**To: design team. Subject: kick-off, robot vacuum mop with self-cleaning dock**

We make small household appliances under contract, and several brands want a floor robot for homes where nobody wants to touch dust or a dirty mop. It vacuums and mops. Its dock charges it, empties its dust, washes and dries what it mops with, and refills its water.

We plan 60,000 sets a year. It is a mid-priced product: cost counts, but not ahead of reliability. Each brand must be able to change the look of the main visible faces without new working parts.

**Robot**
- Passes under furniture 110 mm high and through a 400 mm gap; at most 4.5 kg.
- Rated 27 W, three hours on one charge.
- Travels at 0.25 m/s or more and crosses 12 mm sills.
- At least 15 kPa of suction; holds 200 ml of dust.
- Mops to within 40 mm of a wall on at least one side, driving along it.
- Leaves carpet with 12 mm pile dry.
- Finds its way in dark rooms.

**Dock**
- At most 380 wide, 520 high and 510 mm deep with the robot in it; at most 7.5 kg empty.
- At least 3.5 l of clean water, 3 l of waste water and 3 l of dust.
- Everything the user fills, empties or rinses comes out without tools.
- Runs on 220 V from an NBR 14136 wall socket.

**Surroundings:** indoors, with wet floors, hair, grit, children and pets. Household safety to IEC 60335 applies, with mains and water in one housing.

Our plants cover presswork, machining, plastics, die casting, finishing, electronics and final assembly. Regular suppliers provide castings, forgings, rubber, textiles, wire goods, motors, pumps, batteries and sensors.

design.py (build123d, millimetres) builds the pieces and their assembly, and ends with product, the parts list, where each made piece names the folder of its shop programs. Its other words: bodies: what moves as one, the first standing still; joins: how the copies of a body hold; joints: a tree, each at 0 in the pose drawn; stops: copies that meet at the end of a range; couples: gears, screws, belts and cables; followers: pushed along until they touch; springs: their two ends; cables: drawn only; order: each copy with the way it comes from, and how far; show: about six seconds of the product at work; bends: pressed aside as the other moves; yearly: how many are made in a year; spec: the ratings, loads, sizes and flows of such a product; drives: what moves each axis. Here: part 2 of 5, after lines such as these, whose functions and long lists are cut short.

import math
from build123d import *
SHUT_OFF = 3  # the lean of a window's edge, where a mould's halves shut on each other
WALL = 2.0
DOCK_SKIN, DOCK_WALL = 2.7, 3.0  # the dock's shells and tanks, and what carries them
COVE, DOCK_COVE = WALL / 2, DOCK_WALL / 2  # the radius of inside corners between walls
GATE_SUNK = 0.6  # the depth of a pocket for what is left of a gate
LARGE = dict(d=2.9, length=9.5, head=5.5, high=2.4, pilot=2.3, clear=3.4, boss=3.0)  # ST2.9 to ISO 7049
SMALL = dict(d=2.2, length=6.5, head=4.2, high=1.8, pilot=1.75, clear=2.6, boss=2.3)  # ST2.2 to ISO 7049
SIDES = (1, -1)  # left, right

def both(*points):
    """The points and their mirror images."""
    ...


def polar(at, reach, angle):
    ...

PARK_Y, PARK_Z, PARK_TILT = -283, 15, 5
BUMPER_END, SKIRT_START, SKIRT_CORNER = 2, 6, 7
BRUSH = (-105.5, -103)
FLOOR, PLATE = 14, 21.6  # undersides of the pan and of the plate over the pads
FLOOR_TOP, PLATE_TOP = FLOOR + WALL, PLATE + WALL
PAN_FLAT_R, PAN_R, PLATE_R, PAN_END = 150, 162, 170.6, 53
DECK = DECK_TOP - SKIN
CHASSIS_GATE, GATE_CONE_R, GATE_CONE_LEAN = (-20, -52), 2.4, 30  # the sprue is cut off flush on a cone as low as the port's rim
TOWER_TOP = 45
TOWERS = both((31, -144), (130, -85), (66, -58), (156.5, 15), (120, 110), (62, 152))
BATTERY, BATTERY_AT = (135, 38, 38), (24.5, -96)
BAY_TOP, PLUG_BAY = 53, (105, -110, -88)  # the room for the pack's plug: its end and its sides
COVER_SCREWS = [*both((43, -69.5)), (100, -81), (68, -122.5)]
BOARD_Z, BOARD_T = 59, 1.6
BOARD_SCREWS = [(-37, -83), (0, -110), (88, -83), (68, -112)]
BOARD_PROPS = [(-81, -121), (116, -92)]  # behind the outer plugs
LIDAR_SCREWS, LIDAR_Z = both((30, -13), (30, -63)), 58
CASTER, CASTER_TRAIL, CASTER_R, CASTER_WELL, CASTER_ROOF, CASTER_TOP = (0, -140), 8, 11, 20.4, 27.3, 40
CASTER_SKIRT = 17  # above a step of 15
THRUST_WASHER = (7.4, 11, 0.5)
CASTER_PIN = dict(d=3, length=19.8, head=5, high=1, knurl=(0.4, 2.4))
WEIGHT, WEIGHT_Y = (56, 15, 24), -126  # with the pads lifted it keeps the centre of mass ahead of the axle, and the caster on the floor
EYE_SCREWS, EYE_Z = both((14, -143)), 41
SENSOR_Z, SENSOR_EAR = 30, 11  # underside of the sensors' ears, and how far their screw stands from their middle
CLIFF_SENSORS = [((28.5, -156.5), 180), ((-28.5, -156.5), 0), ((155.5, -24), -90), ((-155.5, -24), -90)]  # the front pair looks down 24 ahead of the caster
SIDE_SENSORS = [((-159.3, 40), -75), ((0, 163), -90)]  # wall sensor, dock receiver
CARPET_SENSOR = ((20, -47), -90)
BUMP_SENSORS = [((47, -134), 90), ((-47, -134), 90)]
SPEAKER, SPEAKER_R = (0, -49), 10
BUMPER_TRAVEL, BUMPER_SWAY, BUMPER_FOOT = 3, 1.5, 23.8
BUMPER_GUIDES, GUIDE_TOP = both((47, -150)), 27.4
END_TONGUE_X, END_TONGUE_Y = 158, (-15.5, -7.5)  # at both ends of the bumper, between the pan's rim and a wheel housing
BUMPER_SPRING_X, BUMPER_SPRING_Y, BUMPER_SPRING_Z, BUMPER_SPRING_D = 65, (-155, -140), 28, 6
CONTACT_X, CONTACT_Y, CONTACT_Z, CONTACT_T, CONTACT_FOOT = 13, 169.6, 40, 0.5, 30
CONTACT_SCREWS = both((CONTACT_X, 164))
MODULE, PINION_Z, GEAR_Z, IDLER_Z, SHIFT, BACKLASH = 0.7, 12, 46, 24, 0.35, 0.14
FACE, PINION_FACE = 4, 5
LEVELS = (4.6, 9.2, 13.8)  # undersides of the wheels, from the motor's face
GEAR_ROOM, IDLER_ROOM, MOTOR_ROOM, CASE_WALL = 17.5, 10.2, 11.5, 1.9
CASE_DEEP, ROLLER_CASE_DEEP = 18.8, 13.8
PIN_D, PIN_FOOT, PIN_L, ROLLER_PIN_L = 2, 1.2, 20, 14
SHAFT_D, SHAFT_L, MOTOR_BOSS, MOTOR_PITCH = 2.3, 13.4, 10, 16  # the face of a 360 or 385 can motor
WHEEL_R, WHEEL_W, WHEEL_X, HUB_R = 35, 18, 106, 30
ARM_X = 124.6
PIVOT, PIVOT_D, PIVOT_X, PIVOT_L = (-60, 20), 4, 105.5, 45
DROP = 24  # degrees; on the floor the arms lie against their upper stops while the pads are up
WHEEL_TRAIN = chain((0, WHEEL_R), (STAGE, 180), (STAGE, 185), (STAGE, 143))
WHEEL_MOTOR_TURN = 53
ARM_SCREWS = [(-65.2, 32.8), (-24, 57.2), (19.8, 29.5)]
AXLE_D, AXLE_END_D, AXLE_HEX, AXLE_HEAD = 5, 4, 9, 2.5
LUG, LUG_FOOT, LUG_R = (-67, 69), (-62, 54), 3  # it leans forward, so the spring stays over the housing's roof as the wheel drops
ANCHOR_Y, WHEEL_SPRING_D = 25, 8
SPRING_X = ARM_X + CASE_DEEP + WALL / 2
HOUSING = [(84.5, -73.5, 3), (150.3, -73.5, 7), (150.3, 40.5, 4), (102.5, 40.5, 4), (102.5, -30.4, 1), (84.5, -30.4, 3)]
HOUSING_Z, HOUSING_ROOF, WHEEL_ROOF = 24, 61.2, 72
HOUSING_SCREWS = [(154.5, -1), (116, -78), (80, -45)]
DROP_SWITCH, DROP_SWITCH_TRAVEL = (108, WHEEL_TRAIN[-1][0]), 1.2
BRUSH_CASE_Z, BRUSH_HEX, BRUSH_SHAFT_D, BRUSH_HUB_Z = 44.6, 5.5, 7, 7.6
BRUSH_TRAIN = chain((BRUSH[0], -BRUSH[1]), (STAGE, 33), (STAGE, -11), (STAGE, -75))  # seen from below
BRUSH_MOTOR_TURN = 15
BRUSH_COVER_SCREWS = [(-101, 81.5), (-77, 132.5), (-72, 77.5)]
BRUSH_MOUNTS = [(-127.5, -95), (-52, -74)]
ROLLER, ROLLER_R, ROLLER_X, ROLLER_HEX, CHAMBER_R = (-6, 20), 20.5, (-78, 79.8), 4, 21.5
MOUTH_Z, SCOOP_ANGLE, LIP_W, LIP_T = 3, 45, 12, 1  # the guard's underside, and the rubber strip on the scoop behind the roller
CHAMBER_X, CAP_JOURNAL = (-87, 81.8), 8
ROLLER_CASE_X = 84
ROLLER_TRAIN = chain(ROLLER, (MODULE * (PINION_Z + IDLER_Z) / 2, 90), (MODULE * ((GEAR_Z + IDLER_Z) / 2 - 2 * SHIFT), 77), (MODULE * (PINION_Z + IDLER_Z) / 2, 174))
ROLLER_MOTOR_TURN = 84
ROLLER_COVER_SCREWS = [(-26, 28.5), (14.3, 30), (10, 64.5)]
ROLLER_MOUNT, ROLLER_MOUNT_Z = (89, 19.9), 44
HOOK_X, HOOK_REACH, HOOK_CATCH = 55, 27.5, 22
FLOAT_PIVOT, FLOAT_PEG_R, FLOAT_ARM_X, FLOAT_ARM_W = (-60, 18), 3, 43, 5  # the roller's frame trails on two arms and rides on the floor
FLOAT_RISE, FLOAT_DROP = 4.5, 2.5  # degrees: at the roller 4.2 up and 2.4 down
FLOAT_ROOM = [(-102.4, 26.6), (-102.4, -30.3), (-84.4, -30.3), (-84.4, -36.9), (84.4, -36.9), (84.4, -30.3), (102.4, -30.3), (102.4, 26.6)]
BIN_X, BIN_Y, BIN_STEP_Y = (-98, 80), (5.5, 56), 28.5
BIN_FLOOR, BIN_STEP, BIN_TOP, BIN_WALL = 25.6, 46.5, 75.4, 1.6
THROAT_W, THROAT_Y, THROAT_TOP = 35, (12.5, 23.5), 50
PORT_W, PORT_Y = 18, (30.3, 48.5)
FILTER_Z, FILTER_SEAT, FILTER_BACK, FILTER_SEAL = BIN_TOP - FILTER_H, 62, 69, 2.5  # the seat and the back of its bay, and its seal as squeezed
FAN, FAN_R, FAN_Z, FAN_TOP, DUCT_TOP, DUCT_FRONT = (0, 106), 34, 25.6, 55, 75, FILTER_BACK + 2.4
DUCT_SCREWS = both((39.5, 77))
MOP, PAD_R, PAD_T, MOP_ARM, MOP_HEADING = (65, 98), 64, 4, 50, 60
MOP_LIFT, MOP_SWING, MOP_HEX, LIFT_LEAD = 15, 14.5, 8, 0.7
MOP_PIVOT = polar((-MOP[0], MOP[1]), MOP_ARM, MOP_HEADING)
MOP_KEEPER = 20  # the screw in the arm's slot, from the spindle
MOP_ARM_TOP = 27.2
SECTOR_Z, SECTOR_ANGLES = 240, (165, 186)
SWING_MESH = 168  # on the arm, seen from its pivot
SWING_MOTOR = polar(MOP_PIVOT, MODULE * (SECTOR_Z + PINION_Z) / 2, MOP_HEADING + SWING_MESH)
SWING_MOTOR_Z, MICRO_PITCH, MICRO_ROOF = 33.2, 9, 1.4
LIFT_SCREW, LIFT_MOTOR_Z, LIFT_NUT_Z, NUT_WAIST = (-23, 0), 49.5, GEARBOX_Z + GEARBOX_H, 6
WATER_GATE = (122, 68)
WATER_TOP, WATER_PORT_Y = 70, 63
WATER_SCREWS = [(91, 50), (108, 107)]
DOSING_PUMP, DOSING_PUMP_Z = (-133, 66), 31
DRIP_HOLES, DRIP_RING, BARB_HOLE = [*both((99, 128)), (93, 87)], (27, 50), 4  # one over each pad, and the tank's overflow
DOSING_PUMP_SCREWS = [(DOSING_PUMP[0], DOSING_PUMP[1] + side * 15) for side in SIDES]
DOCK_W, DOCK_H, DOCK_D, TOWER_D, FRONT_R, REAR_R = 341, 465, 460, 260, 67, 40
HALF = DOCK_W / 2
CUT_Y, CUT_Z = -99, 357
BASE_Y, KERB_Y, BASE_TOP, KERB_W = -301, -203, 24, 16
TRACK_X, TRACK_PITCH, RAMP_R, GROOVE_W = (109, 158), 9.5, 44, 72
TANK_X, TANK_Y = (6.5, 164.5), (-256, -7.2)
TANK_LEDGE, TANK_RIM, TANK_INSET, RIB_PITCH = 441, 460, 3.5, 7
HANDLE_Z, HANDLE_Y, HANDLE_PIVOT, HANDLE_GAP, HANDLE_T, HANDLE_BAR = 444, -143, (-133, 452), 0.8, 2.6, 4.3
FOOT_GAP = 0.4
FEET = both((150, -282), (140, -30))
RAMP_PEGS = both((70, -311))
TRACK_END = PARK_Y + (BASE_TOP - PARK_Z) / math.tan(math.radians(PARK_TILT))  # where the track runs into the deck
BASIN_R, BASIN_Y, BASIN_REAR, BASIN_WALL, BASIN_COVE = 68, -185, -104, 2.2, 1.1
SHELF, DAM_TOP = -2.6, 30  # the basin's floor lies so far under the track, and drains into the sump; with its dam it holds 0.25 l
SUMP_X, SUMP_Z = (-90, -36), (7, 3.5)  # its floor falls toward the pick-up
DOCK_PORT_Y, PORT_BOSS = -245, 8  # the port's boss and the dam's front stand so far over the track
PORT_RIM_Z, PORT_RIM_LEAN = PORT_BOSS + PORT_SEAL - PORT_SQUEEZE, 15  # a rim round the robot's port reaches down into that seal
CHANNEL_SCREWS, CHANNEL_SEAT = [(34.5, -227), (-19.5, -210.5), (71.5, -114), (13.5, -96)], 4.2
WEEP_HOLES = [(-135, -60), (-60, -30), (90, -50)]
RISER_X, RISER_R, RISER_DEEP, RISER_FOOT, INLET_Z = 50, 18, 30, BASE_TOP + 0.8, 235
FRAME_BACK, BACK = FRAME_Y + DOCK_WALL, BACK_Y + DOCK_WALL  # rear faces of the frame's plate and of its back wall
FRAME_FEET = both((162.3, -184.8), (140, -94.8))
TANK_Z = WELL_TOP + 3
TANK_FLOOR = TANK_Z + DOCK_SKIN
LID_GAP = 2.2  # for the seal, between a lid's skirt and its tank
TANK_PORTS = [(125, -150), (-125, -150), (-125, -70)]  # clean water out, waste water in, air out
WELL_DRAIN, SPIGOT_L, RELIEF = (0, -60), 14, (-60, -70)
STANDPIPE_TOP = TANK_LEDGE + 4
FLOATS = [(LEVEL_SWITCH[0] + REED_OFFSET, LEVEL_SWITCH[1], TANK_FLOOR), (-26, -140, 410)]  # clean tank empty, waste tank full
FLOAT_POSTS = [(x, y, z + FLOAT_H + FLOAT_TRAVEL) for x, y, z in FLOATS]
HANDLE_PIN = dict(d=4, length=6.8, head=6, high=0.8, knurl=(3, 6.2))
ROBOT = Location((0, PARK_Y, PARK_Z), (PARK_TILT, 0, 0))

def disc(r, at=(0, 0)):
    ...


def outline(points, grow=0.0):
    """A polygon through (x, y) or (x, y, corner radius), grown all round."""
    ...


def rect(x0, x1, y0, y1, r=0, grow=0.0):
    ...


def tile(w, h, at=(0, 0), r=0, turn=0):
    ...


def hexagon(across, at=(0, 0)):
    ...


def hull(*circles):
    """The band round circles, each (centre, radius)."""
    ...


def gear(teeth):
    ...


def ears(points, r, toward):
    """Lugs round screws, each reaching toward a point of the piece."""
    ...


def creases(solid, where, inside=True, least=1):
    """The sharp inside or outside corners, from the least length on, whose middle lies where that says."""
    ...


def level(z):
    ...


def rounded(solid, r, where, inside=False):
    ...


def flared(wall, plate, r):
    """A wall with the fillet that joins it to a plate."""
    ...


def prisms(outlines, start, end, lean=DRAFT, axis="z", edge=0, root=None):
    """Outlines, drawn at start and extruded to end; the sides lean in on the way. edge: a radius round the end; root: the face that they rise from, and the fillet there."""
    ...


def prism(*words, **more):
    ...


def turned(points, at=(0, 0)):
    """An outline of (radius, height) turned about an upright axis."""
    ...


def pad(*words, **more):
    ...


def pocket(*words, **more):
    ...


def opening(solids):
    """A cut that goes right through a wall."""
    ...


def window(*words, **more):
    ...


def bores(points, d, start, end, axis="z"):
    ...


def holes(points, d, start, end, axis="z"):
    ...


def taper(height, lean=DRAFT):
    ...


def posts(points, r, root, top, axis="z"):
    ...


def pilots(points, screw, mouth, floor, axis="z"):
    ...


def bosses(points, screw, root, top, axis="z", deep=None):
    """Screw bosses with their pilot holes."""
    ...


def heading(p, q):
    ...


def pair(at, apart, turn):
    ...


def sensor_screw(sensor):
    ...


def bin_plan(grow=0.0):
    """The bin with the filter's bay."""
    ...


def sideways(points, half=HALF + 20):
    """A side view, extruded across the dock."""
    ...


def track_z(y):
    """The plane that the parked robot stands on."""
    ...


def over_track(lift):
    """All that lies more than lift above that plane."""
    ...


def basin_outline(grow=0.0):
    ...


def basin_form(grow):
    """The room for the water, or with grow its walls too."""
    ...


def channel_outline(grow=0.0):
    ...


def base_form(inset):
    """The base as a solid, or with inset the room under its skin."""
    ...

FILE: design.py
def make_base():
    port = lambda grow: tile(2 * PORT_W + 2 * grow, PORT_Y[1] - PORT_Y[0] + 2 * grow, (0, DOCK_PORT_Y + 0.5), 2 + grow)
    with BuildPart() as base:
        add(base_form(0))
        # the basin's dam and the port's boss, filleted into the deck and the track
        dam, top = prism(basin_outline(BASIN_WALL + 0.2), 8, DAM_TOP + 10), over_track(PORT_BOSS) + prism(tile(900, 900), DAM_TOP, DAM_TOP + 20, 0)
        deck, track = prism(tile(900, 900), 0, BASE_TOP, 0), ROBOT * prism(Pos(0, 0.2 - PARK_Y) * basin_outline(BASIN_WALL - 0.1), -1, 1.8, root=(0, 1.6))
        behind, ahead = (prism(rect(-HALF, HALF, TRACK_END + way, TRACK_END + 200 * way), 0, DAM_TOP + 20) for way in SIDES)
        add([dam - top, (flared(dam, deck, BASIN_COVE) & behind) - top, track & ahead])
        add(prism(port(4), track_z(DOCK_PORT_Y) - 2, DAM_TOP) - over_track(PORT_BOSS))
        # underside: dust channel, webs, bosses and feet
        ceiling, slope, floor = prism(tile(900, 900), BASE_TOP - DOCK_WALL, DAM_TOP + 5, 0), over_track(-DOCK_WALL), over_track(SHELF - BASIN_WALL)
        webs = [flared(web, slope, COVE) for web in prisms([tile(2, 40, (side * x, BASE_Y + 22)) for side in SIDES for x in (108, 122)], BASE_TOP, FOOT_GAP + 0.5)]
        webs += [flared(web, ceiling, COVE) for web in prisms([tile(2, 96, (x, -50)) for x in (-100, -20, 110)], BASE_TOP, FOOT_GAP + 0.5)]
        channel = prism(channel_outline(2) - channel_outline(), DAM_TOP + 2, FOOT_GAP + 1.6)
        under_basin = prism(basin_outline(-0.6), DAM_TOP + 2, 0)
        coves = [flared(channel, floor, COVE) & under_basin, flared(channel, ceiling, COVE) - prism(basin_outline(), DAM_TOP + 3, 0)]
        studs = prisms([disc(2.6, p) for p in CHANNEL_SCREWS], DAM_TOP, CHANNEL_SEAT) + prisms([disc(6.7, p) - disc(4.5, p) for p in FEET], BASE_TOP, 3)
        room = rounded(base_form(DOCK_WALL), 1.3, lambda p: level(BASE_TOP - DOCK_WALL)(p) and p.Y > KERB_Y + 45)
        add((room + prism(basin_outline(-0.3), 5, DAM_TOP - 1)).cut(basin_form(BASIN_WALL), *webs, channel, *coves, *studs), mode=Mode.SUBTRACT)
        fillet(creases(base.part, lambda p: p.Y < BASE_Y + 2 * DOCK_WALL, least=100), BASIN_COVE)
        fillet(creases(base.part, lambda p: SUMP_X[0] < p.X < SUMP_X[1] and level(BASE_TOP - DOCK_WALL)(p), least=50), BASIN_COVE)
        add(basin_form(0), mode=Mode.SUBTRACT)
        pilots(CHANNEL_SCREWS, SMALL, CHANNEL_SEAT, CHANNEL_SEAT + 6.5)
        opening([prism(port(0), DAM_TOP + 1, 12) & over_track(-DOCK_WALL - 0.3)])
        holes(WEEP_HOLES, 5, BASE_TOP + 1, BASE_TOP - 4)  # a leak in the tower runs out to the floor
        window(rect(RISER_X - RISER_R + 1, RISER_X + RISER_R - 1, BACK + 1, BACK + RISER_DEEP - 1, 4), BASE_TOP + 1, BASE_TOP - 4)
        # two ribs across each track; the wheel settles between them
        add([ROBOT * s for s in prisms([tile(40, 3.2, p, 1.3) for p in both((TRACK_X[0] + 16, -10.4), (TRACK_X[0] + 16, 10.4))], -0.5, 1.2, 20)])
        pad([tile(12, 17, (x, y + 3), 2) for x, y in RAMP_PEGS], FOOT_GAP, FOOT_GAP + WALL)
        pad([disc(2.5, p) for p in RAMP_PEGS], FOOT_GAP + 1, 8)
        holes(FRAME_FEET, LARGE["clear"], BASE_TOP - 4, BASE_TOP + 1)
        window(tile(14, 2 * GATE_SUNK, (0, BASE_Y)), FOOT_GAP - 0.5, FOOT_GAP + 2.4, SHUT_OFF)  # for what is left of the ramp's gate
    return base.part


def tank_outline(grow=0.0):
    (x0, x1), (y0, y1) = TANK_X, TANK_Y
    return outline([(x0, y0, 16), (x1, y0, FRONT_R - 5), (x1, y1, REAR_R - 5), (x0, y1, 18)], grow)


def tank_features(ports):
    """The tank on the +x side; ports: holes in its floor."""
    (y, z), inner = HANDLE_PIVOT, -TANK_INSET - DOCK_SKIN
    pad(tank_outline(-TANK_INSET), TANK_LEDGE, TANK_Z, edge=DOCK_COVE)
    pad(tank_outline(), TANK_LEDGE, TANK_RIM)
    pad(tank_outline(HANDLE_GAP + HANDLE_T - 0.6) & rect(0, HALF, y + z - HANDLE_Z, 0), TANK_LEDGE, HANDLE_Z)  # the handle's stop, both ways
    ridge = prism(tank_outline(-TANK_INSET + 0.9), 0.4, 2.6, 45) + prisms(tank_outline(-TANK_INSET + 0.9), -0.4, -2.6, 45) + prisms(tank_outline(-TANK_INSET + 0.9), -0.4, 0.4, 0)
    ridge &= prism(rect(95, HALF, CUT_Y - 13, 0), -5, 5, 0)
    add([Pos(0, 0, TANK_LEDGE - 5 - RIB_PITCH * k) * ridge for k in range(13)])
    pocket(tank_outline(inner), TANK_LEDGE + WALL + 1, TANK_FLOOR, edge=DOCK_COVE)
    eyes = prisms([tile(2 * -inner - 0.2, 9, (x, y)) for x in TANK_X], TANK_LEDGE, z + 4)
    add(prism(tank_outline(-WALL), TANK_RIM + 1, TANK_LEDGE + WALL).cut(*eyes), mode=Mode.SUBTRACT)
    for x, way in zip(TANK_X, SIDES):
        holes([HANDLE_PIVOT], HANDLE_PIN["d"] - 0.1, x - way, x + way * 4.6, "x")
    window([disc(4.6, p) for p in ports], TANK_Z - 1, TANK_FLOOR + 1)


def make_clean_tank():
    with BuildPart() as tank:
        tank_features(TANK_PORTS[:1])
        bosses([FLOATS[0][:2]], SMALL, TANK_Z + 1, FLOAT_POSTS[0][2])  # the float's guide
    return tank.part


def make_waste_tank():
    ports, (guide,), level = sided([*TANK_PORTS[1:], RELIEF], -1), sided([FLOATS[1][:2]], -1), FLOATS[1][2]
    with BuildPart() as tank:
        tank_features([])
        # standpipes and the float's guide
        pad([disc(7.4, p) for p in ports], TANK_Z + 1, STANDPIPE_TOP)
        window([disc(5.4, p) for p in ports], TANK_Z - 1, STANDPIPE_TOP + 1)
        pad(disc(6, guide), TANK_Z + 1, level)
        pocket(disc(4.2, guide), TANK_Z, level - WALL)
        bosses([guide], SMALL, level - 1, FLOAT_POSTS[1][2])
        mirror(about=Plane.YZ, mode=Mode.REPLACE)
    return tank.part


def make_tank_lid(side=1):
    plug = -WALL - LID_GAP
    with BuildPart() as lid:
        pad(tank_outline(), TANK_RIM, DOCK_H)
        fillet(lid.edges().group_by(Axis.Z)[-1], 1.4)
        pocket(tank_outline(-WALL), TANK_RIM, DOCK_H - DOCK_SKIN)
        vent = tile(2, 12, (TANK_X[0] + 40, TANK_Y[1] - 6))  # the clean tank draws its air through this gap and the lid's joint
        skirt = tank_outline(plug) - tank_outline(plug - 1.4)
        pad(skirt - vent if side > 0 else skirt, DOCK_H - 1, TANK_RIM - 3.6)  # carries the seal
        pad(tile(30, 2.8, (TANK_X[0] + 56, TANK_Y[0]), 1), TANK_RIM, TANK_RIM + WALL)  # for the thumb
        if side < 0:  # ribs against the vacuum, and a hood that turns the inlet's jet down and away from the air pipe
            (inlet,), field = sided(TANK_PORTS[1:2], -1), tank_outline(plug - 1)
            pad([tile(200, 1.5, (100, sum(TANK_Y) / 2 + 35 * (k + 0.5))) & field for k in range(-3, 3)], DOCK_H - 1, DOCK_H - DOCK_SKIN - 8)
            pad(disc(15, inlet) - disc(13.4, inlet) - tile(16, 20, (inlet[0], inlet[1] - 15)), DOCK_H - 1, STANDPIPE_TOP - 7)
            mirror(about=Plane.YZ, mode=Mode.REPLACE)
    return lid.part


def make_tank_handle(side=1):
    with BuildPart() as handle:
        pad((Pos(0, HANDLE_BAR - HANDLE_T) * tank_outline(HANDLE_GAP + HANDLE_T) & rect(0, HALF, HANDLE_Y - 5, 0)) - tank_outline(HANDLE_GAP), HANDLE_Z, DOCK_H)
        add(sideways([(HANDLE_Y, HANDLE_Z - 1), (5, HANDLE_Z - 1), (5, DOCK_H - 0.1), (HANDLE_Y + 0.3, DOCK_H - 0.1, 12)]), mode=Mode.INTERSECT)
        for x, way in zip(TANK_X, (-1, 1)):
            holes([HANDLE_PIVOT], HANDLE_PIN["d"] + 0.2, x + way * 6, x - way, "x")
            bores([HANDLE_PIVOT], HANDLE_PIN["head"] + 0.4, x + way * 6, x + way * (HANDLE_GAP + HANDLE_T - 1), "x")
        if side < 0:
            mirror(about=Plane.YZ, mode=Mode.REPLACE)
    return handle.part


# ================================================================ robot: chassis
def sided(points, side):
    return [(side * p[0], *p[1:]) for p in points]


def mop_place(side):
    """The frame of a mop unit: the origin on its spindle, +x toward its pivot."""
    return Pos(side * MOP[0], MOP[1]) * Rot(0, 0, 90 + side * (90 - MOP_HEADING))


def on_mop(side, x, y=0):
    return tuple((mop_place(side) * Pos(x, y)).position)[:2]


def pad_room(grow=0.0):
    """The plan of what lies clear of the pads."""
    return rect(-200, 200, -200, PAN_END + grow) - [disc(PAD_R + 2.5 - grow, p) for p in both(MOP)]


def tunnel(r, x0, x1, bottom):
    """A vault over the roller's axis, open downward, with drafted sides and ends."""
    y, z = ROLLER
    vault = prism(hull((ROLLER, r), ((y - r + 0.4, z - 22), 1), ((y + r - 0.4, z - 22), 1)), x0 - 1, x1 + 1, 0, "x")
    return vault & prism(rect(x0, x1, y - r - 3, y + r + 3), bottom, z + r + 1)


def rod_slot(x0, x1, way, at=PIVOT, r=PIVOT_D / 2 + 0.08, flare=0.05):
    """A slot that holds a pivot from above (way 1) or from below (way -1)."""
    y, z = at
    return prism(hull((at, r), ((y - r - flare, z - way * 9), 0.2), ((y + r + flare, z - way * 9), 0.2)), x0, x1, 0, "x")


def rod_window(x0, x1, way):
    """Such a slot for a wheel's pivot, with ends and sides that lean."""
    (y, z), (x0, x1) = PIVOT, sorted((x0, x1))
    return rod_slot(x0 - 1, x1 + 1, way, flare=0.3) & prism(rect(x0, x1, y - 5, y + 5, 0, taper(10, SHUT_OFF)), z - way * 10, z + way * 5, SHUT_OFF)


def keeper_slot(r):
    """In a mop arm, for the screw that keeps it down."""
    return hull(((MOP_KEEPER, 0), r), (polar((MOP_ARM, 0), MOP_ARM - MOP_KEEPER, 180 + MOP_SWING), r))


def floated(point, angle):
    """A point of the roller's frame, seen from the side, with the frame lifted by that angle."""
    return polar(FLOAT_PIVOT, math.dist(point, FLOAT_PIVOT), heading(FLOAT_PIVOT, point) + angle)


FLOAT_ROOF = floated(ROLLER, FLOAT_RISE)[1] + CHAMBER_R + WALL  # the frame's upper stop
FLOAT_ARMS = both((FLOAT_ARM_X, FLOAT_PIVOT[0]))
PEG_L = FLOAT_ARM_W + 8

def make_chassis():
    pivot_y, root, float_front = PIVOT[0], FLOOR + 1, min(y for _, y in FLOAT_ROOM)
    (x0, x1), (y0, y1) = ([middle + side * (size + play) / 2 for side in (-1, 1)] for middle, size, play in zip(BATTERY_AT, BATTERY, (2, 1.6)))
    x2, y2, y3 = PLUG_BAY
    bay = lambda grow: outline([(x0, y0, 2), (x1, y0, 2), (x1, y2, 3.4), (x2, y2, 2), (x2, y3, 2), (x1, y3, 3.4), (x1, y1, 2), (x0, y1, 2)], grow)
    on_pan, on_plate = (FLOOR_TOP, COVE), (PLATE_TOP, COVE)
    port = lambda grow: rect(-PORT_W, PORT_W, *PORT_Y, 2, grow)
    sensors = [*CLIFF_SENSORS, *SIDE_SENSORS, CARPET_SENSOR, *BUMP_SENSORS]
    springs, spring_end = [side * BUMPER_SPRING_X for side in SIDES], BUMPER_SPRING_Y[1]
    swing_turn = MOP_HEADING + SWING_MESH + 90
    with BuildPart() as chassis:
        # the pan, and the plate over the pads
        pad(disc(PAN_R + 0.1), FLOOR, PLATE_TOP)
        pad(disc(PLATE_R) & rect(-200, 200, SKIRT_START + 1, 200), PLATE, PLATE_TOP)
        dish = turned([(0, FLOOR_TOP), (PAN_FLAT_R - 0.6, FLOOR_TOP), (PAN_R - WALL, PLATE + 1.1), (PAN_R - WALL + 0.1, PLATE_TOP + 1), (0, PLATE_TOP + 1)])
        step = prism(pad_room(-WALL) - rect(-PORT_W + 1, PORT_W - 1, PORT_Y[1] + 0.5, PAN_END), PLATE_TOP + 1, FLOOR)
        add(rounded(dish & step, COVE, lambda p: p.Y > BIN_STEP_Y and p.Z < PLATE and abs(p.X) > PORT_W and step.distance_to(p) < 0.01), mode=Mode.SUBTRACT)
        # wells for the bin, the battery, the caster and the wheels; a rim ahead of the roller's frame, two webs over it, and the seats of its pegs
        pad(bin_plan(2.4) - bin_plan(-0.1), root, DECK - 0.4)
        add(prism(bin_plan(2.4) - bin_plan(-0.1), root, PLATE_TOP + 3, root=on_plate) - prism(pad_room(-WALL + 0.3), PLATE_TOP + 4, FLOOR))
        pocket(rect(-FAN_R - 0.5, FAN_R + 0.5, FILTER_BACK - 2, FILTER_BACK + 4), DECK, FAN_TOP - 2.5)
        pad(rect(-84, 84, float_front - 1.7, float_front + 1.2), root, 27, root=on_pan)
        pad([rect(x - 1.3, x + 1.3, y, BIN_Y[0] - 1) for x, y in LIDAR_SCREWS[2:]], root, LIDAR_Z - 0.5)
        pad([tile(PEG_L + 4.4, 10, p, 1) for p in FLOAT_ARMS], root, FLOAT_PIVOT[1] + FLOAT_PEG_R + WALL + 0.4)
        pad(port(WALL), root, BIN_FLOOR)
        pad([tile(2, 20, (x, 42)) for x in (-70, 55)], root, BIN_FLOOR)
        pad(bay(WALL), root, BAY_TOP + WALL, edge=COVE + WALL, root=on_pan)
        pad(disc(CASTER_WELL + WALL, CASTER), root, CASTER_ROOF + WALL, edge=COVE + WALL, root=on_pan)
        pad(tile(20, 3.4, (0, CASTER[1] + CASTER_WELL + 1.3)), root, CASTER_ROOF + WALL)
        pad(disc(5.5, CASTER), CASTER_ROOF, CASTER_TOP, root=(CASTER_ROOF + WALL, COVE))
        end, face = WEIGHT[0] / 2 + 0.1, WEIGHT_Y - WEIGHT[1] / 2 - 0.1
        pad([outline(sided([(end, face + 17), (end, face), (end - 5, face), (end - 5, face - 2.1), (end + 2.1, face - 2.1), (end + 2.1, face + 17)], side)) for side in SIDES], root, 46, root=on_pan)
        pad([outline(sided(HOUSING, side)) - outline(sided(HOUSING, side), -WALL) for side in SIDES], root, HOUSING_Z, root=on_pan)
        pad([rect(side * a, side * b, pivot_y - 4.5, pivot_y + 4.5) for side in SIDES for a, b in ((PIVOT_X - 0.5, 117.7), (145.8, 151))], root, HOUSING_Z)
        pad(disc(FAN_R + 2, FAN) - disc(FAN_R + 0.3, FAN), PLATE + 1, FAN_Z + 4, root=(PLATE_TOP, 0.8))
        pad(disc(SPEAKER_R + 1.7, SPEAKER) - disc(SPEAKER_R, SPEAKER), root, FLOOR_TOP + 5)
        pad(tile(17, 17, SWING_MOTOR, 3, swing_turn), PLATE + 1, SWING_MOTOR_Z)
        # the bumper's slides and spring seats
        pad([rect(x - 6, x + 6, y - 5, y + 5) - rect(x - 4.2, x + 4.2, y - 3.2, y + 3.2) for x, y in BUMPER_GUIDES], root, BUMPER_FOOT - 0.1)
        pad([tile(w, h, p) for p in BUMPER_GUIDES for w, h in ((10, 1.6), (1.6, 8))], root, BUMPER_FOOT - 0.4)
        pad([rect(x - 4.5, x + 4.5, spring_end, spring_end + 2.6) for x in springs], root, BUMPER_SPRING_Z + 4)
        pad([tile(3.8, 4, (x, spring_end - 1)) for x in springs], BUMPER_SPRING_Z - 1.2, BUMPER_SPRING_Z + 1.2)
        # bosses
        pad([disc(5.2, p) for p in TOWERS if p[1] < PAN_END], root, TOWER_TOP, root=on_pan)
        pad([disc(5.2, p) for p in TOWERS if p[1] > PAN_END], root, TOWER_TOP, root=on_plate)
        tall = ((LIDAR_SCREWS, LIDAR_Z), (DUCT_SCREWS, FAN_TOP), (WATER_SCREWS, WATER_TOP - WALL), (BRUSH_MOUNTS, BRUSH_CASE_Z - WALL))
        for points, top in (*tall, (COVER_SCREWS, FLOOR + 10)):
            posts(points, LARGE["boss"], root, top)
        posts(BOARD_SCREWS, SMALL["boss"] + 0.4, BAY_TOP + 1, BOARD_Z)
        posts(BOARD_PROPS[1:], 1.6, root, BOARD_Z)
        small = (([p for side in SIDES for p in sided(HOUSING_SCREWS, side)], HOUSING_Z + 4), ([sensor_screw(s) for s in sensors], SENSOR_Z), (EYE_SCREWS, EYE_Z),
                 (CONTACT_SCREWS, CONTACT_FOOT), (DOSING_PUMP_SCREWS, DOSING_PUMP_Z), (BUMPER_GUIDES, GUIDE_TOP),
                 ([on_mop(1, x) for x in (MOP_ARM, MOP_KEEPER)], MOP_ARM_TOP - 0.05), ([on_mop(-1, x) for x in (MOP_ARM, MOP_KEEPER)], MOP_ARM_TOP + 0.15))
        add([s for points, top in small for s in prisms([disc(2.6, p) for p in points], root, top)])
        pad(mop_place(1) * keeper_slot(2.65), PLATE + 1, MOP_ARM_TOP - 0.05)  # fills the slot of the left mop arm, which doesn't swing
        # the underside
        opening([turned([(PAN_FLAT_R, FLOOR), (PAN_FLAT_R, FLOOR - 2), (180, FLOOR - 2), (179.5, PLATE), (PAN_R, PLATE)])])
        behind = (rect(-180, 180, 0, 180) - pad_room()).face()
        window(behind.fillet_2d(WALL, [v for v in behind.vertices() if abs(v.X) < PAN_R]), FLOOR - 2, PLATE, edge=COVE)
        pocket(bay(0), FLOOR, BAY_TOP, edge=COVE)
        pocket(disc(CASTER_WELL, CASTER), FLOOR - 1, CASTER_ROOF, edge=COVE)
        window(outline(FLOAT_ROOM), FLOOR - 1, FLOAT_ROOF, SHUT_OFF)
        window([rect(x - FLOAT_ARM_W / 2 - 0.5, x + FLOAT_ARM_W / 2 + 0.5, y, float_front + 1) for x, y in FLOAT_ARMS], FLOAT_PIVOT[1] + FLOAT_PEG_R + 3, FLOOR - 1, -SHUT_OFF)
        add([rod_slot(x - PEG_L / 2 - 0.3, x + PEG_L / 2 + 0.3, 1, FLOAT_PIVOT, FLOAT_PEG_R + 0.15) for x, _ in FLOAT_ARMS], mode=Mode.SUBTRACT)
        pad(port(WALL + taper(FLOOR - PORT_RIM_Z, PORT_RIM_LEAN)), FLOOR, PORT_RIM_Z, PORT_RIM_LEAN, edge=COVE)
        pad(disc(GATE_CONE_R + taper(FLOOR - PORT_RIM_Z, GATE_CONE_LEAN), CHASSIS_GATE), FLOOR, PORT_RIM_Z, GATE_CONE_LEAN)
        window(port(0), PORT_RIM_Z - 1, BIN_FLOOR + 1)
        wheel_holes = [outline(sided([(104.5, -37), (118, -37), (118, -66), (145.7, -66), (145.7, pivot_y + 5), (148.2, pivot_y + 5), (148.2, 38.5), (104.5, 38.5)], side)) for side in SIDES]
        window(wheel_holes, HOUSING_Z + 1, FLOOR - 0.3)
        for side in SIDES:
            opening([rod_window(side * a, side * b, 1) for a, b in ((PIVOT_X - 1, 111.5), (145.2, 148.6))])
            opening([rod_window(side * a, side * b, -1) for a, b in ((111.5, 118.5), (148.6, 153))])
        window([rect(x - 2.2, x + 2.2, spring_end - 3.3, spring_end + 0.3) for x in springs], BUMPER_SPRING_Z - 1.2, FLOOR - 1, -SHUT_OFF)
        pocket([disc(3.4, p) for p in TOWERS], FLOOR - 1, TOWER_TOP - WALL)
        window(disc(6.4, SWING_MOTOR) + (tile(21, 21, SWING_MOTOR, 0, swing_turn) & disc(MODULE * SECTOR_Z / 2 + 1.6, MOP_PIVOT)), SWING_MOTOR_Z - MICRO_ROOF, PLATE - 1, -SHUT_OFF)
        pocket(tile(22, 22, SWING_MOTOR, 0, swing_turn) & disc(MOP_ARM - LIFT_SCREW[0] + 8, MOP_PIVOT), SWING_MOTOR_Z + 1, SWING_MOTOR_Z - MICRO_ROOF - 0.5)  # the lift motor passes
        # holes
        swung = polar(MOP_PIVOT, MOP_ARM, MOP_HEADING + 180 - MOP_SWING)
        window([disc(9.5, MOP), hull(((-MOP[0], MOP[1]), 9.5), (swung, 9.5))], PLATE - 1, PLATE_TOP + 0.5)
        cliffs = [tile(7.6, 14.6, (x, y - 3.5), 1.4) for (x, y), _ in CLIFF_SENSORS[:2]] + [tile(7.6, 8.6, p, 1.4) for p, _ in CLIFF_SENSORS[2:]]
        window([disc(6.7, BRUSH), *cliffs], FLOOR - 1, PLATE_TOP + 0.5, SHUT_OFF)
        window(disc(5, CARPET_SENSOR[0]), FLOOR - 1, FLOOR_TOP + 0.5)
        pocket(disc(2.4, WATER_GATE), PLATE_TOP, PLATE_TOP - GATE_SUNK, SHUT_OFF)  # for what is left of the water tank's gate, and of the bin's
        pocket(tile(16, 2 * GATE_SUNK + 0.4, (sum(BIN_X) / 2, BIN_Y[0])), DECK, BIN_TOP - 2.4)
        window([tile(1.6, 11, (SPEAKER[0] + 3.6 * k, SPEAKER[1])) for k in (-1, 0, 1)], FLOOR - 1, FLOOR_TOP + 0.5)
        window(rect(PLUG_BAY[0] - 8, PLUG_BAY[0] + 4, PLUG_BAY[1] + 0.6, PLUG_BAY[2] - 0.6, 2), BAY_TOP + 3, BAY_TOP - 22, SHUT_OFF)  # passes the plug of the battery's lead
        window(disc(3.7, CASTER), CASTER_ROOF - 1, CASTER_TOP + 1)
        holes(TOWERS, LARGE["clear"], TOWER_TOP - 3, TOWER_TOP + 1)
        holes(DRIP_HOLES, BARB_HOLE, PLATE - 1, PLATE_TOP + 1)
        holes([SWING_MOTOR], 4.2, SWING_MOTOR_Z - 2, SWING_MOTOR_Z + 1)
        holes(pair(SWING_MOTOR, MICRO_PITCH, swing_turn), 1.8, SWING_MOTOR_Z - 2, SWING_MOTOR_Z + 1)
        posts(BOARD_SCREWS, SMALL["boss"], BAY_TOP + 0.5, BAY_TOP - 0.4)
        bores(BOARD_SCREWS, SMALL["pilot"], BOARD_Z + 1, BAY_TOP + 0.6)  # blind, so that no tip reaches the pack
        for points, top in tall:
            pilots(points, LARGE, top, top - 8.5)
        pilots(COVER_SCREWS, LARGE, FLOOR, FLOOR + 8.5)
        add([s for points, top in small[:-2] for s in prisms([disc(SMALL["pilot"] / 2 + 0.03, p) for p in points], top, top - 6.6)], mode=Mode.SUBTRACT)
        holes([p for points, _ in small[-2:] for p in points], SMALL["pilot"], MOP_ARM_TOP + 1, PLATE - 1)
    return chassis.part


def make_counterweight():
    with BuildPart() as weight:
        Box(*WEIGHT)
    return weight.part


def make_bottom_cover():
    stop = FLOAT_PIVOT[0] + (FLOAT_PIVOT[1] - FLOOR - FLOAT_PEG_R / math.cos(math.radians(FLOAT_DROP))) / math.tan(math.radians(FLOAT_DROP))
    with BuildPart() as cover:
        pad(rect(-53, 110, -127.5, -63, 6) & disc(PAN_FLAT_R + 4) - disc(CASTER_WELL + 1, CASTER), FLOOR, FLOOR - WALL)
        # tongues that close the seats of the roller frame's pegs and stop its drop
        pad([rect(x - PEG_L / 2 - 2, x + PEG_L / 2 + 2, -70, stop, 2) for x, _ in FLOAT_ARMS], FLOOR, FLOOR - WALL)
        pad([tile(2.6, 5, (x + side * (PEG_L / 2 - 1.8), y)) for x, y in FLOAT_ARMS for side in SIDES], FLOOR - 0.5, FLOAT_PIVOT[1] - FLOAT_PEG_R - 0.1)
        pad([tile(1.6, BATTERY[1] - 4, (BATTERY_AT[0] + x, BATTERY_AT[1])) for x in (-50, 0, 50)], FLOOR - 0.5, BAY_TOP - BATTERY[2] - 0.5)
        # skids beside the screws' heads, which slope to lift them over a sill
        low = FLOOR - WALL - LARGE["high"] - 0.4
        for x, y in COVER_SCREWS:
            slopes = prism(outline([(y - 9.4, FLOOR + 1), (y - 3.4, low), (y + 3.4, low), (y + 9.4, FLOOR + 1)]), x - 6, x + 6, 0, "x")
            add([rib & slopes for rib in prisms([tile(1.8, 20, (x + side * 4.1, y)) for side in SIDES], FLOOR, low - 1)])
        holes(COVER_SCREWS, LARGE["clear"], FLOOR - 3, FLOOR + 1)
    return cover.part


def make_charging_contact():
    """A bent strip; the origin under its screw."""
    face, bend, wide, high = CONTACT_Y - CONTACT_SCREWS[0][1], 0.5, 12, 17
    outer, inner = face, face - CONTACT_T
    with BuildPart() as contact:
        pad(outline([(-4, 0), (outer, 0, bend + CONTACT_T), (outer, high), (inner, high), (inner, CONTACT_T, bend), (-4, CONTACT_T)]), -wide / 2, wide / 2, 0, "x")
        holes([(0, 0)], SMALL["clear"], -1, 1)
    return contact.part


# ================================================================ robot: gearboxes
# A case is drawn with the motor's face on z = 0 and the gears above it.
def case_outline(train, rooms, grow=0.0):
    return hull(*((p, r + grow) for p, r in zip(train, rooms)))


SLOW_ROOMS = (GEAR_ROOM, GEAR_ROOM, GEAR_ROOM, MOTOR_ROOM)
ROLLER_ROOMS = (IDLER_ROOM, GEAR_ROOM, IDLER_ROOM, MOTOR_ROOM)


def case_features(train, rooms, screws, deep, seats, motor_turn):
    """Walls, screw bosses, the pins' bosses up to their seats, and the motor's holes."""
    pad(case_outline(train, rooms, CASE_WALL), 0, deep)
    pad(ears(screws, SMALL["boss"] + 0.1, train[1]), 0, deep)
    pocket(case_outline(train, rooms), deep, WALL, 0.8, edge=0.8)
    pilots(screws, SMALL, deep, deep - 9)
    for pin, seat in zip(train[1:3], seats):
        posts([pin], 2.7, WALL - 0.5, seat)
        bores([pin], PIN_D - 0.02, seat, PIN_FOOT)
        pocket(disc(PIN_D / 2 + 0.25, pin), seat, min(seat - 0.4, PIN_FOOT + GRIP))
    holes(train[3:], MOTOR_BOSS + 0.1, -1, WALL + 1)
    holes(pair(train[3], MOTOR_PITCH, motor_turn), 2.8, -1, WALL + 1)


def cover_features(train, rooms, screws, deep, seats, pin_length=PIN_L):
    """The plate, its locating lip, and the pins' blind bosses down to their seats."""
    floor = PIN_FOOT + pin_length + 0.1
    pad([case_outline(train, rooms, CASE_WALL - 0.15), *ears(screws, SMALL["boss"] + 0.2, train[1])], deep, deep + WALL)
    pad(case_outline(train, rooms, -0.1) - case_outline(train, rooms, -1.3), deep + 0.5, deep - 0.5)
    for pin, seat in zip(train[1:3], seats):
        posts([pin], 2.7, deep + 0.5, seat)
        posts([pin], 2.4, deep + 1, floor + 1.2)
        pocket(disc(PIN_D / 2 + 0.03 + taper(floor - seat), pin), seat, floor)
    holes(screws, SMALL["clear"], deep + WALL + 1, deep - 1)


CLUSTER_H = FACE + PINION_FACE
GRIP = 6.5  # the length of a straight bore; the rest is a drafted lead-in
SLOW_SEATS = (LEVELS[1] - 0.15, LEVELS[0] - 0.15)
SLOW_COVER_SEATS = (LEVELS[1] + CLUSTER_H + 0.15, LEVELS[0] + CLUSTER_H + 0.15)
OUTPUT_SEAT = LEVELS[1] - 0.6
AXLE_STEP, AXLE_L = ARM_X + OUTPUT_SEAT + 0.15 - WHEEL_X, ARM_X + CASE_DEEP + WALL - WHEEL_X


def make_motor_pinion():
    with BuildPart() as pinion:
        pad(gear(PINION_Z), 0, PINION_FACE, 0)
        holes([(0, 0)], SHAFT_D - 0.08, -1, PINION_FACE + 1)
    return pinion.part


def make_cluster_gear():
    with BuildPart() as cluster:
        pad(gear(GEAR_Z), 0, FACE, 0)
        pad(gear(PINION_Z), FACE, CLUSTER_H, 0)
        pocket(disc(13) - disc(2.8), 0, FACE - WALL)
        holes([(0, 0)], PIN_D + 0.1, -1, CLUSTER_H + 1)
    return cluster.part


def make_axle_gear():
    hub = OUTPUT_SEAT + 0.15 - LEVELS[2]
    with BuildPart() as wheel:
        pad(gear(GEAR_Z), 0, FACE, 0)
        pad(disc(3.4), 0, hub)
        pocket(disc(13) - disc(4.2), FACE, WALL)
        holes([(0, 0)], AXLE_END_D - 0.08, FACE + 1, hub - 1)
    return wheel.part


def make_wheel_arm(side=1):
    axle = WHEEL_TRAIN[0]
    with BuildPart() as arm:
        case_features(WHEEL_TRAIN, SLOW_ROOMS, ARM_SCREWS, CASE_DEEP, SLOW_SEATS, WHEEL_MOTOR_TURN)
        pad(hull((PIVOT, 4.4), (polar(PIVOT, 4.5, 45), 3.2)) - case_outline(WHEEL_TRAIN, SLOW_ROOMS, 0.5), 0, CASE_DEEP + WALL)
        posts([PIVOT], 4.2, 0, 118 - ARM_X)
        posts([axle], 6, WALL - 0.5, OUTPUT_SEAT)
        holes([axle], 7.95, -1, OUTPUT_SEAT + 1)
        pocket(disc(4.2, axle), 0, OUTPUT_SEAT - GRIP)
        window(disc(PIVOT_D / 2 + 0.45, PIVOT), CASE_DEEP + WALL + 1, 1)
        holes([PIVOT], PIVOT_D - 0.04, 117 - ARM_X, 1)
        if side < 0:
            mirror(about=Plane.XY, mode=Mode.REPLACE)
    return arm.part


def make_arm_cover(side=1):
    axle, top = WHEEL_TRAIN[0], CASE_DEEP + WALL
    with BuildPart() as cover:
        cover_features(WHEEL_TRAIN, SLOW_ROOMS, ARM_SCREWS, CASE_DEEP, SLOW_COVER_SEATS)
        pad(hull((LUG, LUG_R), (LUG_FOOT, LUG_R + 1.5)), CASE_DEEP, top)  # the spring's lug
        pocket(hull((PIVOT, 4.7), (polar(PIVOT, 4.5, 45), 3.5)), top + 1, CASE_DEEP - 1, 0)
        posts([axle], 5.4, CASE_DEEP + 0.5, LEVELS[2] + FACE + 0.15)
        posts([axle], 5, top - 0.5, top + 1.2)
        bores([axle], 6.95, LEVELS[2], top)
        holes([axle], AXLE_END_D + 1, top + 2, top - 1)
        holes([LUG], 2, top + 1, CASE_DEEP - 1)
        if side < 0:
            mirror(about=Plane.XY, mode=Mode.REPLACE)
    return cover.part


def make_axle():
    """The origin on the wheel's inner face. The knurls for wheel and gear are drawn plain"""
    step, end = AXLE_STEP, AXLE_L
    with BuildPart() as axle:
        add(turned([(0, 1), (AXLE_D / 2 - 0.02, 1), (AXLE_D / 2 - 0.02, step - 1), (AXLE_END_D / 2 - 0.02, step - 0.1), (AXLE_END_D / 2 - 0.02, end - 0.4), (AXLE_END_D / 2 - 0.4, end), (0, end)]))
        pad(hexagon(AXLE_HEX), 0.5, 0.5 + AXLE_HEAD, 0)
    return axle.part


def make_wheel():
    with BuildPart() as wheel:
        pad(disc(HUB_R), 0, WHEEL_W)
        pocket(disc(HUB_R - WALL), WHEEL_W, WALL, 1, edge=COVE)
        pad(disc(HUB_R + 1), 0, 1.2)  # keeps the tyre
        pad([Rot(0, 0, 60 * k + 30) * rect(4, HUB_R - 1, -0.7, 0.7) for k in range(6)], 1, WHEEL_W - 5)
        pad(disc(7.2), 1, AXLE_HEAD + 2.5)
        pad(disc(4.7), 1, ARM_X - WHEEL_X - 0.15)
        pocket(hexagon(AXLE_HEX + 0.1), 0, 0.5 + AXLE_HEAD, 0)
        holes([(0, 0)], AXLE_D - 0.1, 1, WHEEL_W + 2)
        pocket(disc(AXLE_D / 2 + 0.2), WHEEL_W + 1, AXLE_HEAD + GRIP, 1)
    return wheel.part


def make_tyre():
    lugs, start, middle = 24, 1.2, 0.6 + WHEEL_W / 2
    with BuildPart() as tyre:
        pad(disc(WHEEL_R - 1.8), start, WHEEL_W, 0)
        for row, end in enumerate((start, WHEEL_W)):
            pad([Rot(0, 0, (k + row / 2) * 360 / lugs) * (rect(HUB_R + 1, 40, -2.9, 2.9) & disc(WHEEL_R)) for k in range(lugs)], middle, end, 0)
        window(disc(HUB_R - 0.7), 0, WHEEL_W + 1, 0)  # stretched over the hub
    return tyre.part


def lug_stop():
    """The end of the slot in the roof, which the lug meets when the wheel has dropped; its rear flank then stands upright."""
    return polar(PIVOT, math.dist(PIVOT, LUG), heading(PIVOT, LUG) - DROP)[0] + LUG_R


def make_wheel_housing(side=1):
    tower = lambda grow: rect(WHEEL_X - 3.3, ARM_X + 3, -39, 40, 4, grow)
    lugs = lambda grow: [*ears(HOUSING_SCREWS, 3 + grow, (118, -40)), rect(148, PAN_R + 1, END_TONGUE_Y[0] - 1, 2, 1.5, grow)]  # the last keeps the bumper's end down
    with BuildPart() as housing:
        pad(outline(HOUSING), HOUSING_Z, HOUSING_ROOF + WALL, edge=2.5)
        pad(tower(-0.4), HOUSING_ROOF - 1, WHEEL_ROOF + WALL, edge=2.7)
        add(prism(tower(-0.4), HOUSING_ROOF - 1, HOUSING_ROOF + 5, root=(HOUSING_ROOF + WALL, COVE)) & prism(outline(HOUSING, -3.2), HOUSING_ROOF, WHEEL_ROOF))
        pad(lugs(0), HOUSING_Z + 4, HOUSING_Z + 4 + WALL)
        bosses([(SPRING_X, ANCHOR_Y)], SMALL, HOUSING_ROOF + 1, LUG[1] - 0.5, deep=6.5)
        pad(tile(16.2, 9.4, DROP_SWITCH, 1) - tile(12.85, 5.85, DROP_SWITCH), HOUSING_ROOF + 1, HOUSING_ROOF + 7)
        pocket(outline(HOUSING, -1.7), HOUSING_Z, HOUSING_ROOF, edge=0.9)
        pocket(tower(-WALL - 0.1), HOUSING_ROOF - 1, WHEEL_ROOF, edge=COVE)
        pad(rect(ARM_X + 2, ARM_X + 17, -1, 1), HOUSING_ROOF + 0.5, WHEEL_R + GEAR_ROOM + CASE_WALL + 0.1, root=(HOUSING_ROOF, 0.8))  # upper stop
        opening([s - prism(outline(HOUSING, -0.05), HOUSING_Z - 2, HOUSING_Z + 5, 0) for s in prisms(lugs(0.4), HOUSING_Z - 1, HOUSING_Z + 4, SHUT_OFF)])
        window([rect(SPRING_X - 1.6, SPRING_X + 1.6, LUG[0] - LUG_R - 0.4, lug_stop() + 0.03), tile(5, 3, DROP_SWITCH), tile(8, 20, (91, -59), 2)], HOUSING_ROOF - 1, HOUSING_ROOF + 3)  # the last passes the motor's plug
        holes(HOUSING_SCREWS, SMALL["clear"], HOUSING_Z + 3, HOUSING_Z + 7)
        if side < 0:
            mirror(about=Plane.YZ, mode=Mode.REPLACE)
    return housing.part


def make_caster_fork():
    """About its stem."""
    top, axle = CASTER_ROOF - THRUST_WASHER[2], (CASTER_TRAIL, CASTER_R)
    slabs = prisms([rect(side * 7.3, side * 9.9, -20, 20) for side in SIDES], top - 1, 4)
    with BuildPart() as fork:
        add(turned([(0, CASTER_SKIRT), (19.6, CASTER_SKIRT), (19.3, top, 4.5), (0, top)]))
        rooms = turned([(0, top - WALL), (17.6, top - WALL, 3), (17.9, CASTER_SKIRT - 1), (0, CASTER_SKIRT - 1)]).cut(*slabs)
        add([rounded(room, COVE, lambda p: p.Z > CASTER_SKIRT) for room in rooms.solids()], mode=Mode.SUBTRACT)
        cheek = outline([(-14, top - 1), (-16, top - 3.7), (-15.9, CASTER_SKIRT), (CASTER_TRAIL - 4.5, 4.5, 6), (14.3, 4.5, 5), (15.9, CASTER_SKIRT), (16, top - 3.7), (14, top - 1)])  # its front skids up a step
        add([prism(cheek, -10, 10, 0, "x") & slab for slab in slabs])
        pad(disc(3.6), top - 1, CASTER_TOP + 0.3)
        pilots([(0, 0)], SMALL, CASTER_TOP + 0.3, CASTER_TOP - 11)
        holes([axle], CASTER_PIN["d"] - 0.08, 11, 0, "x")
        holes([axle], CASTER_PIN["d"] - 0.08, -11, 0, "x")
    return fork.part


def make_headed_pin(sizes):
    """The head bears on z = 0; the knurl is drawn plain"""
    r, length, head, high = sizes["d"] / 2 - 0.02, sizes["length"], sizes["head"] / 2, sizes["high"]
    with BuildPart() as pin:
        add(turned([(0, -length), (r - 0.3, -length), (r, 0.4 - length), (r, 0), (head, 0), (head, high), (0, high)]))
    return pin.part


def make_caster_roller():
    with BuildPart() as roller:
        with BuildSketch(Plane.XZ):
            with BuildLine():
                ThreePointArc((CASTER_R - 1.6, -7), (CASTER_R, 0), (CASTER_R - 1.6, 7))
                Polyline((CASTER_R - 1.6, 7), (0, 7), (0, -7), (CASTER_R - 1.6, -7))
            make_face()
        revolve(axis=Axis.Z)
        for side in SIDES:
            pocket(disc(7.8) - disc(3.3), side * 7, side)
        holes([(0, 0)], 3.15, -8, 8)
    return roller.part


def make_brush_case():
    mounts = [(x, -y) for x, y in BRUSH_MOUNTS]
    with BuildPart() as case:
        pad([hull((p, 3.8), (q, 8)) for p, q in zip(mounts, (BRUSH_TRAIN[0], BRUSH_TRAIN[3]))], 0, WALL)
        case_features(BRUSH_TRAIN, SLOW_ROOMS, BRUSH_COVER_SCREWS, CASE_DEEP, SLOW_SEATS, BRUSH_MOTOR_TURN)
        posts(BRUSH_TRAIN[:1], 4.4, WALL - 0.5, OUTPUT_SEAT)
        posts([(BOARD_PROPS[0][0], -BOARD_PROPS[0][1])], 1.6, 0.5, BRUSH_CASE_Z - BOARD_Z)
        holes(BRUSH_TRAIN[:1], 5.15, -1, OUTPUT_SEAT + 1)
        pocket(disc(2.8, BRUSH_TRAIN[0]), 0, OUTPUT_SEAT - GRIP)
        holes(mounts, LARGE["clear"], -1, WALL + 1)
    return case.part


def make_brush_cover():
    shaft, end = BRUSH_TRAIN[:1], BRUSH_CASE_Z - FLOOR_TOP + 1
    with BuildPart() as cover:
        cover_features(BRUSH_TRAIN, SLOW_ROOMS, BRUSH_COVER_SCREWS, CASE_DEEP, SLOW_COVER_SEATS)
        posts(shaft, 5.4, CASE_DEEP + 0.5, LEVELS[2] + FACE + 0.15)
        posts(shaft, 5.4, CASE_DEEP + 1, end)
        window(disc(BRUSH_SHAFT_D / 2 + 0.12, shaft[0]), LEVELS[2] + FACE - 0.5, end + 1)
    return cover.part


def make_brush_gear():
    """Gear and shaft in one; the origin on the gear's underside."""
    shoulder, end = BRUSH_CASE_Z - FLOOR + 0.8 - LEVELS[2], BRUSH_CASE_Z - BRUSH_HUB_Z - LEVELS[2]
    with BuildPart() as wheel:
        pad(gear(GEAR_Z), 0, FACE, 0)
        pocket(disc(13) - disc(4.6), FACE, WALL)
        pad(disc(3.4), 0, OUTPUT_SEAT + 0.15 - LEVELS[2])
        pad(disc(2.5), OUTPUT_SEAT + 0.5 - LEVELS[2], 3 - LEVELS[2])
        pad(disc(BRUSH_SHAFT_D / 2), FACE, shoulder)
        pad(hexagon(BRUSH_HEX), shoulder - 0.5, end)
        pocket(disc(1.3), 3 - LEVELS[2], end - 10)
        pilots([(0, 0)], SMALL, end, end - 8)
    return wheel.part


def make_roller_case():
    (x, y), z = ROLLER_MOUNT, ROLLER_MOUNT_Z
    with BuildPart() as case:
        pad(rect(y - 10, y + 3.6, z, z + 3), 0, x - ROLLER_CASE_X + 4)
        case_features(ROLLER_TRAIN, ROLLER_ROOMS, ROLLER_COVER_SCREWS, ROLLER_CASE_DEEP, (LEVELS[1] - PINION_FACE - 0.15, LEVELS[1] - 0.15), ROLLER_MOTOR_TURN)
        posts([ROLLER], 7.2, WALL - 0.5, 4)
        holes([ROLLER], 10.95, -1, 5)
        holes([(y, x - ROLLER_CASE_X)], LARGE["clear"], z + 4, z - 1, "y")
    return case.part


def make_roller_cover():
    with BuildPart() as cover:
        cover_features(ROLLER_TRAIN, ROLLER_ROOMS, ROLLER_COVER_SCREWS, ROLLER_CASE_DEEP, (LEVELS[1] + FACE + 0.15,) * 2, ROLLER_PIN_L)
        posts([polar(ROLLER, 6.2, -90)], 1.3, ROLLER_CASE_DEEP + 0.5, LEVELS[0] + FACE + 0.15)  # keeps the roller gear in its bush
    return cover.part


def make_idler():
    with BuildPart() as idler:
        pad(gear(IDLER_Z), 0, FACE, 0)
        pocket(disc(5.6) - disc(2.8), 0, FACE - WALL)
        holes([(0, 0)], PIN_D + 0.1, -1, FACE + 1)
    return idler.part


def make_roller_gear():
    hub = CHAMBER_X[1] - 0.1 - ROLLER_CASE_X - LEVELS[0]
    with BuildPart() as wheel:
        pad(gear(IDLER_Z), 0, FACE, 0)
        pad(disc(CAP_JOURNAL / 2 - 0.04), 0, hub)
        pad(disc(5.4), 0, -0.45)
        window(hexagon(ROLLER_HEX + 0.35), hub - 1, FACE + 1)
    return wheel.part


def make_roller():
    """A rubber section with six blades, along z."""
    blades = [p for k in range(6) for p in (polar((0, 0), 7, 60 * k - 16), polar((0, 0), ROLLER_R, 60 * k + 6), polar((0, 0), ROLLER_R, 60 * k + 10), polar((0, 0), 7, 60 * k + 14))]
    with BuildPart() as roller:
        pad(outline(blades) - hexagon(ROLLER_HEX - 0.1), *ROLLER_X, 0)
    return roller.part


def make_roller_shaft():
    with BuildPart() as shaft:
        pad(hexagon(ROLLER_HEX), CHAMBER_X[0] - 4, ROLLER_CASE_X + 2.5, 0)
    return shaft.part


def make_roller_cap():
    with BuildPart() as cap:
        pad(disc(15), ROLLER_X[0] - 1.5, ROLLER_X[0])  # keeps hair from the bush
        pad(disc(CAP_JOURNAL / 2 - 0.01), ROLLER_X[0] - 1.5, CHAMBER_X[0] - 4)
        window(hexagon(ROLLER_HEX + 0.16), CHAMBER_X[0] - 5, ROLLER_X[0] + 1)
    return cap.part

def make_roller_frame():
    y, (left, right) = ROLLER[0], (CHAMBER_X[1] + WALL, CHAMBER_X[0] - WALL)
    front, rear, mount = y - HOOK_REACH - 2, y + HOOK_REACH + 2, ROLLER_MOUNT[0] + 3.6
    throat = lambda grow: rect(-THROAT_W, THROAT_W, *THROAT_Y, 3, grow)
    hooks = [(x, way) for x in (HOOK_X, -HOOK_X) for way in SIDES]
    flange = [(-100.8, rear, 2), (-100.8, y - 23, 2), (right + 6, y - 23), (right + 6, front, 2), (left - 0.4, front, 2), (left - 0.4, rear - 8), (mount, rear - 8, 2), (mount, rear, 2)]
    arm = hull((FLOAT_PIVOT, FLOAT_PEG_R), ((y - CHAMBER_R, FLOAT_PIVOT[1]), FLOAT_PEG_R))
    with BuildPart() as frame:
        pad(outline(flange), FLOOR, FLOOR_TOP)
        vault, nose = tunnel(CHAMBER_R + WALL, right, left, FLOOR), tunnel(7.6, -100.6, CHAMBER_X[0], FLOOR + 1)
        add(rounded(vault + nose, COVE, lambda p: p.Z > FLOOR + 2, True))
        plate, within = prism(tile(300, 100), FLOOR, FLOOR_TOP, 0), prism(outline(flange, -0.2), FLOOR + 1, ROLLER[1] + 12)
        add([flared(vault, plate, COVE) & within, flared(nose, plate, COVE) & within])
        pad(throat(WALL), FLOOR, THROAT_TOP)
        fillet(creases(frame.part, lambda p: abs(p.X) < THROAT_W + WALL + 1 and p.Z > ROLLER[1] + 8), COVE)
        pad(throat(1), THROAT_TOP - 0.5, THROAT_TOP + 1.5)  # the gasket's collar
        for x, _ in FLOAT_ARMS:
            pad(arm, x - FLOAT_ARM_W / 2, x + FLOAT_ARM_W / 2, 0, "x")
            pad(disc(FLOAT_PEG_R, FLOAT_PIVOT), x - PEG_L / 2, x + PEG_L / 2, 0, "x")
        pad([rect(x - 5, x + 5, y + way * (HOOK_REACH + 0.2), y + way * (HOOK_REACH + 1.9)) for x, way in hooks], FLOOR + 1, HOOK_CATCH)
        pad(hull((ROLLER_MOUNT, 1), ((left - 1.5, y + CHAMBER_R + 1), 0.9)), FLOOR + 1, ROLLER_MOUNT_Z - 16)
        bosses([ROLLER_MOUNT], LARGE, FLOOR + 1, ROLLER_MOUNT_Z)
        add([rounded(tunnel(CHAMBER_R, *CHAMBER_X, FLOOR - 1), COVE, lambda p: p.Z > FLOOR), rounded(tunnel(5.55, -98.6, CHAMBER_X[0] + 2, FLOOR - 1), COVE, lambda p: p.Z > FLOOR)], mode=Mode.SUBTRACT)
        drive = prism(hull((ROLLER, 4.5), *(((y + way * 4.8, ROLLER[1] - 22), 1) for way in SIDES)), CHAMBER_X[1] - 3, ROLLER_CASE_X + 2, 0, "x")
        opening([drive & prism(rect(CHAMBER_X[1] - 2, ROLLER_CASE_X + 1, y - 9, y + 9), FLOOR - 1, ROLLER[1] + 5, SHUT_OFF)])
        window(throat(0), FLOOR - 1, THROAT_TOP + 2)
        window([rect(x - 4.5, x + 4.5, y + way * (HOOK_REACH - 2.6), y + way * (HOOK_REACH + 0.2)) for x, way in hooks], FLOOR - 1, FLOOR_TOP + 0.5, 0)
    return frame.part


def scoop(reach, z):
    """How far from the roller's axis a slope lies at the height z, that passes the axis at that reach."""
    lean = math.radians(SCOOP_ANGLE)
    return (reach - (ROLLER[1] - z) * math.cos(lean)) / math.sin(lean)


def trough(ahead, behind, bottom, top):
    """The side view of the guard's two slopes."""
    y = ROLLER[0]
    return outline([(y - scoop(ahead, top), top), (y - scoop(ahead, bottom), bottom), (y + scoop(behind, bottom), bottom), (y + scoop(behind, top), top)])
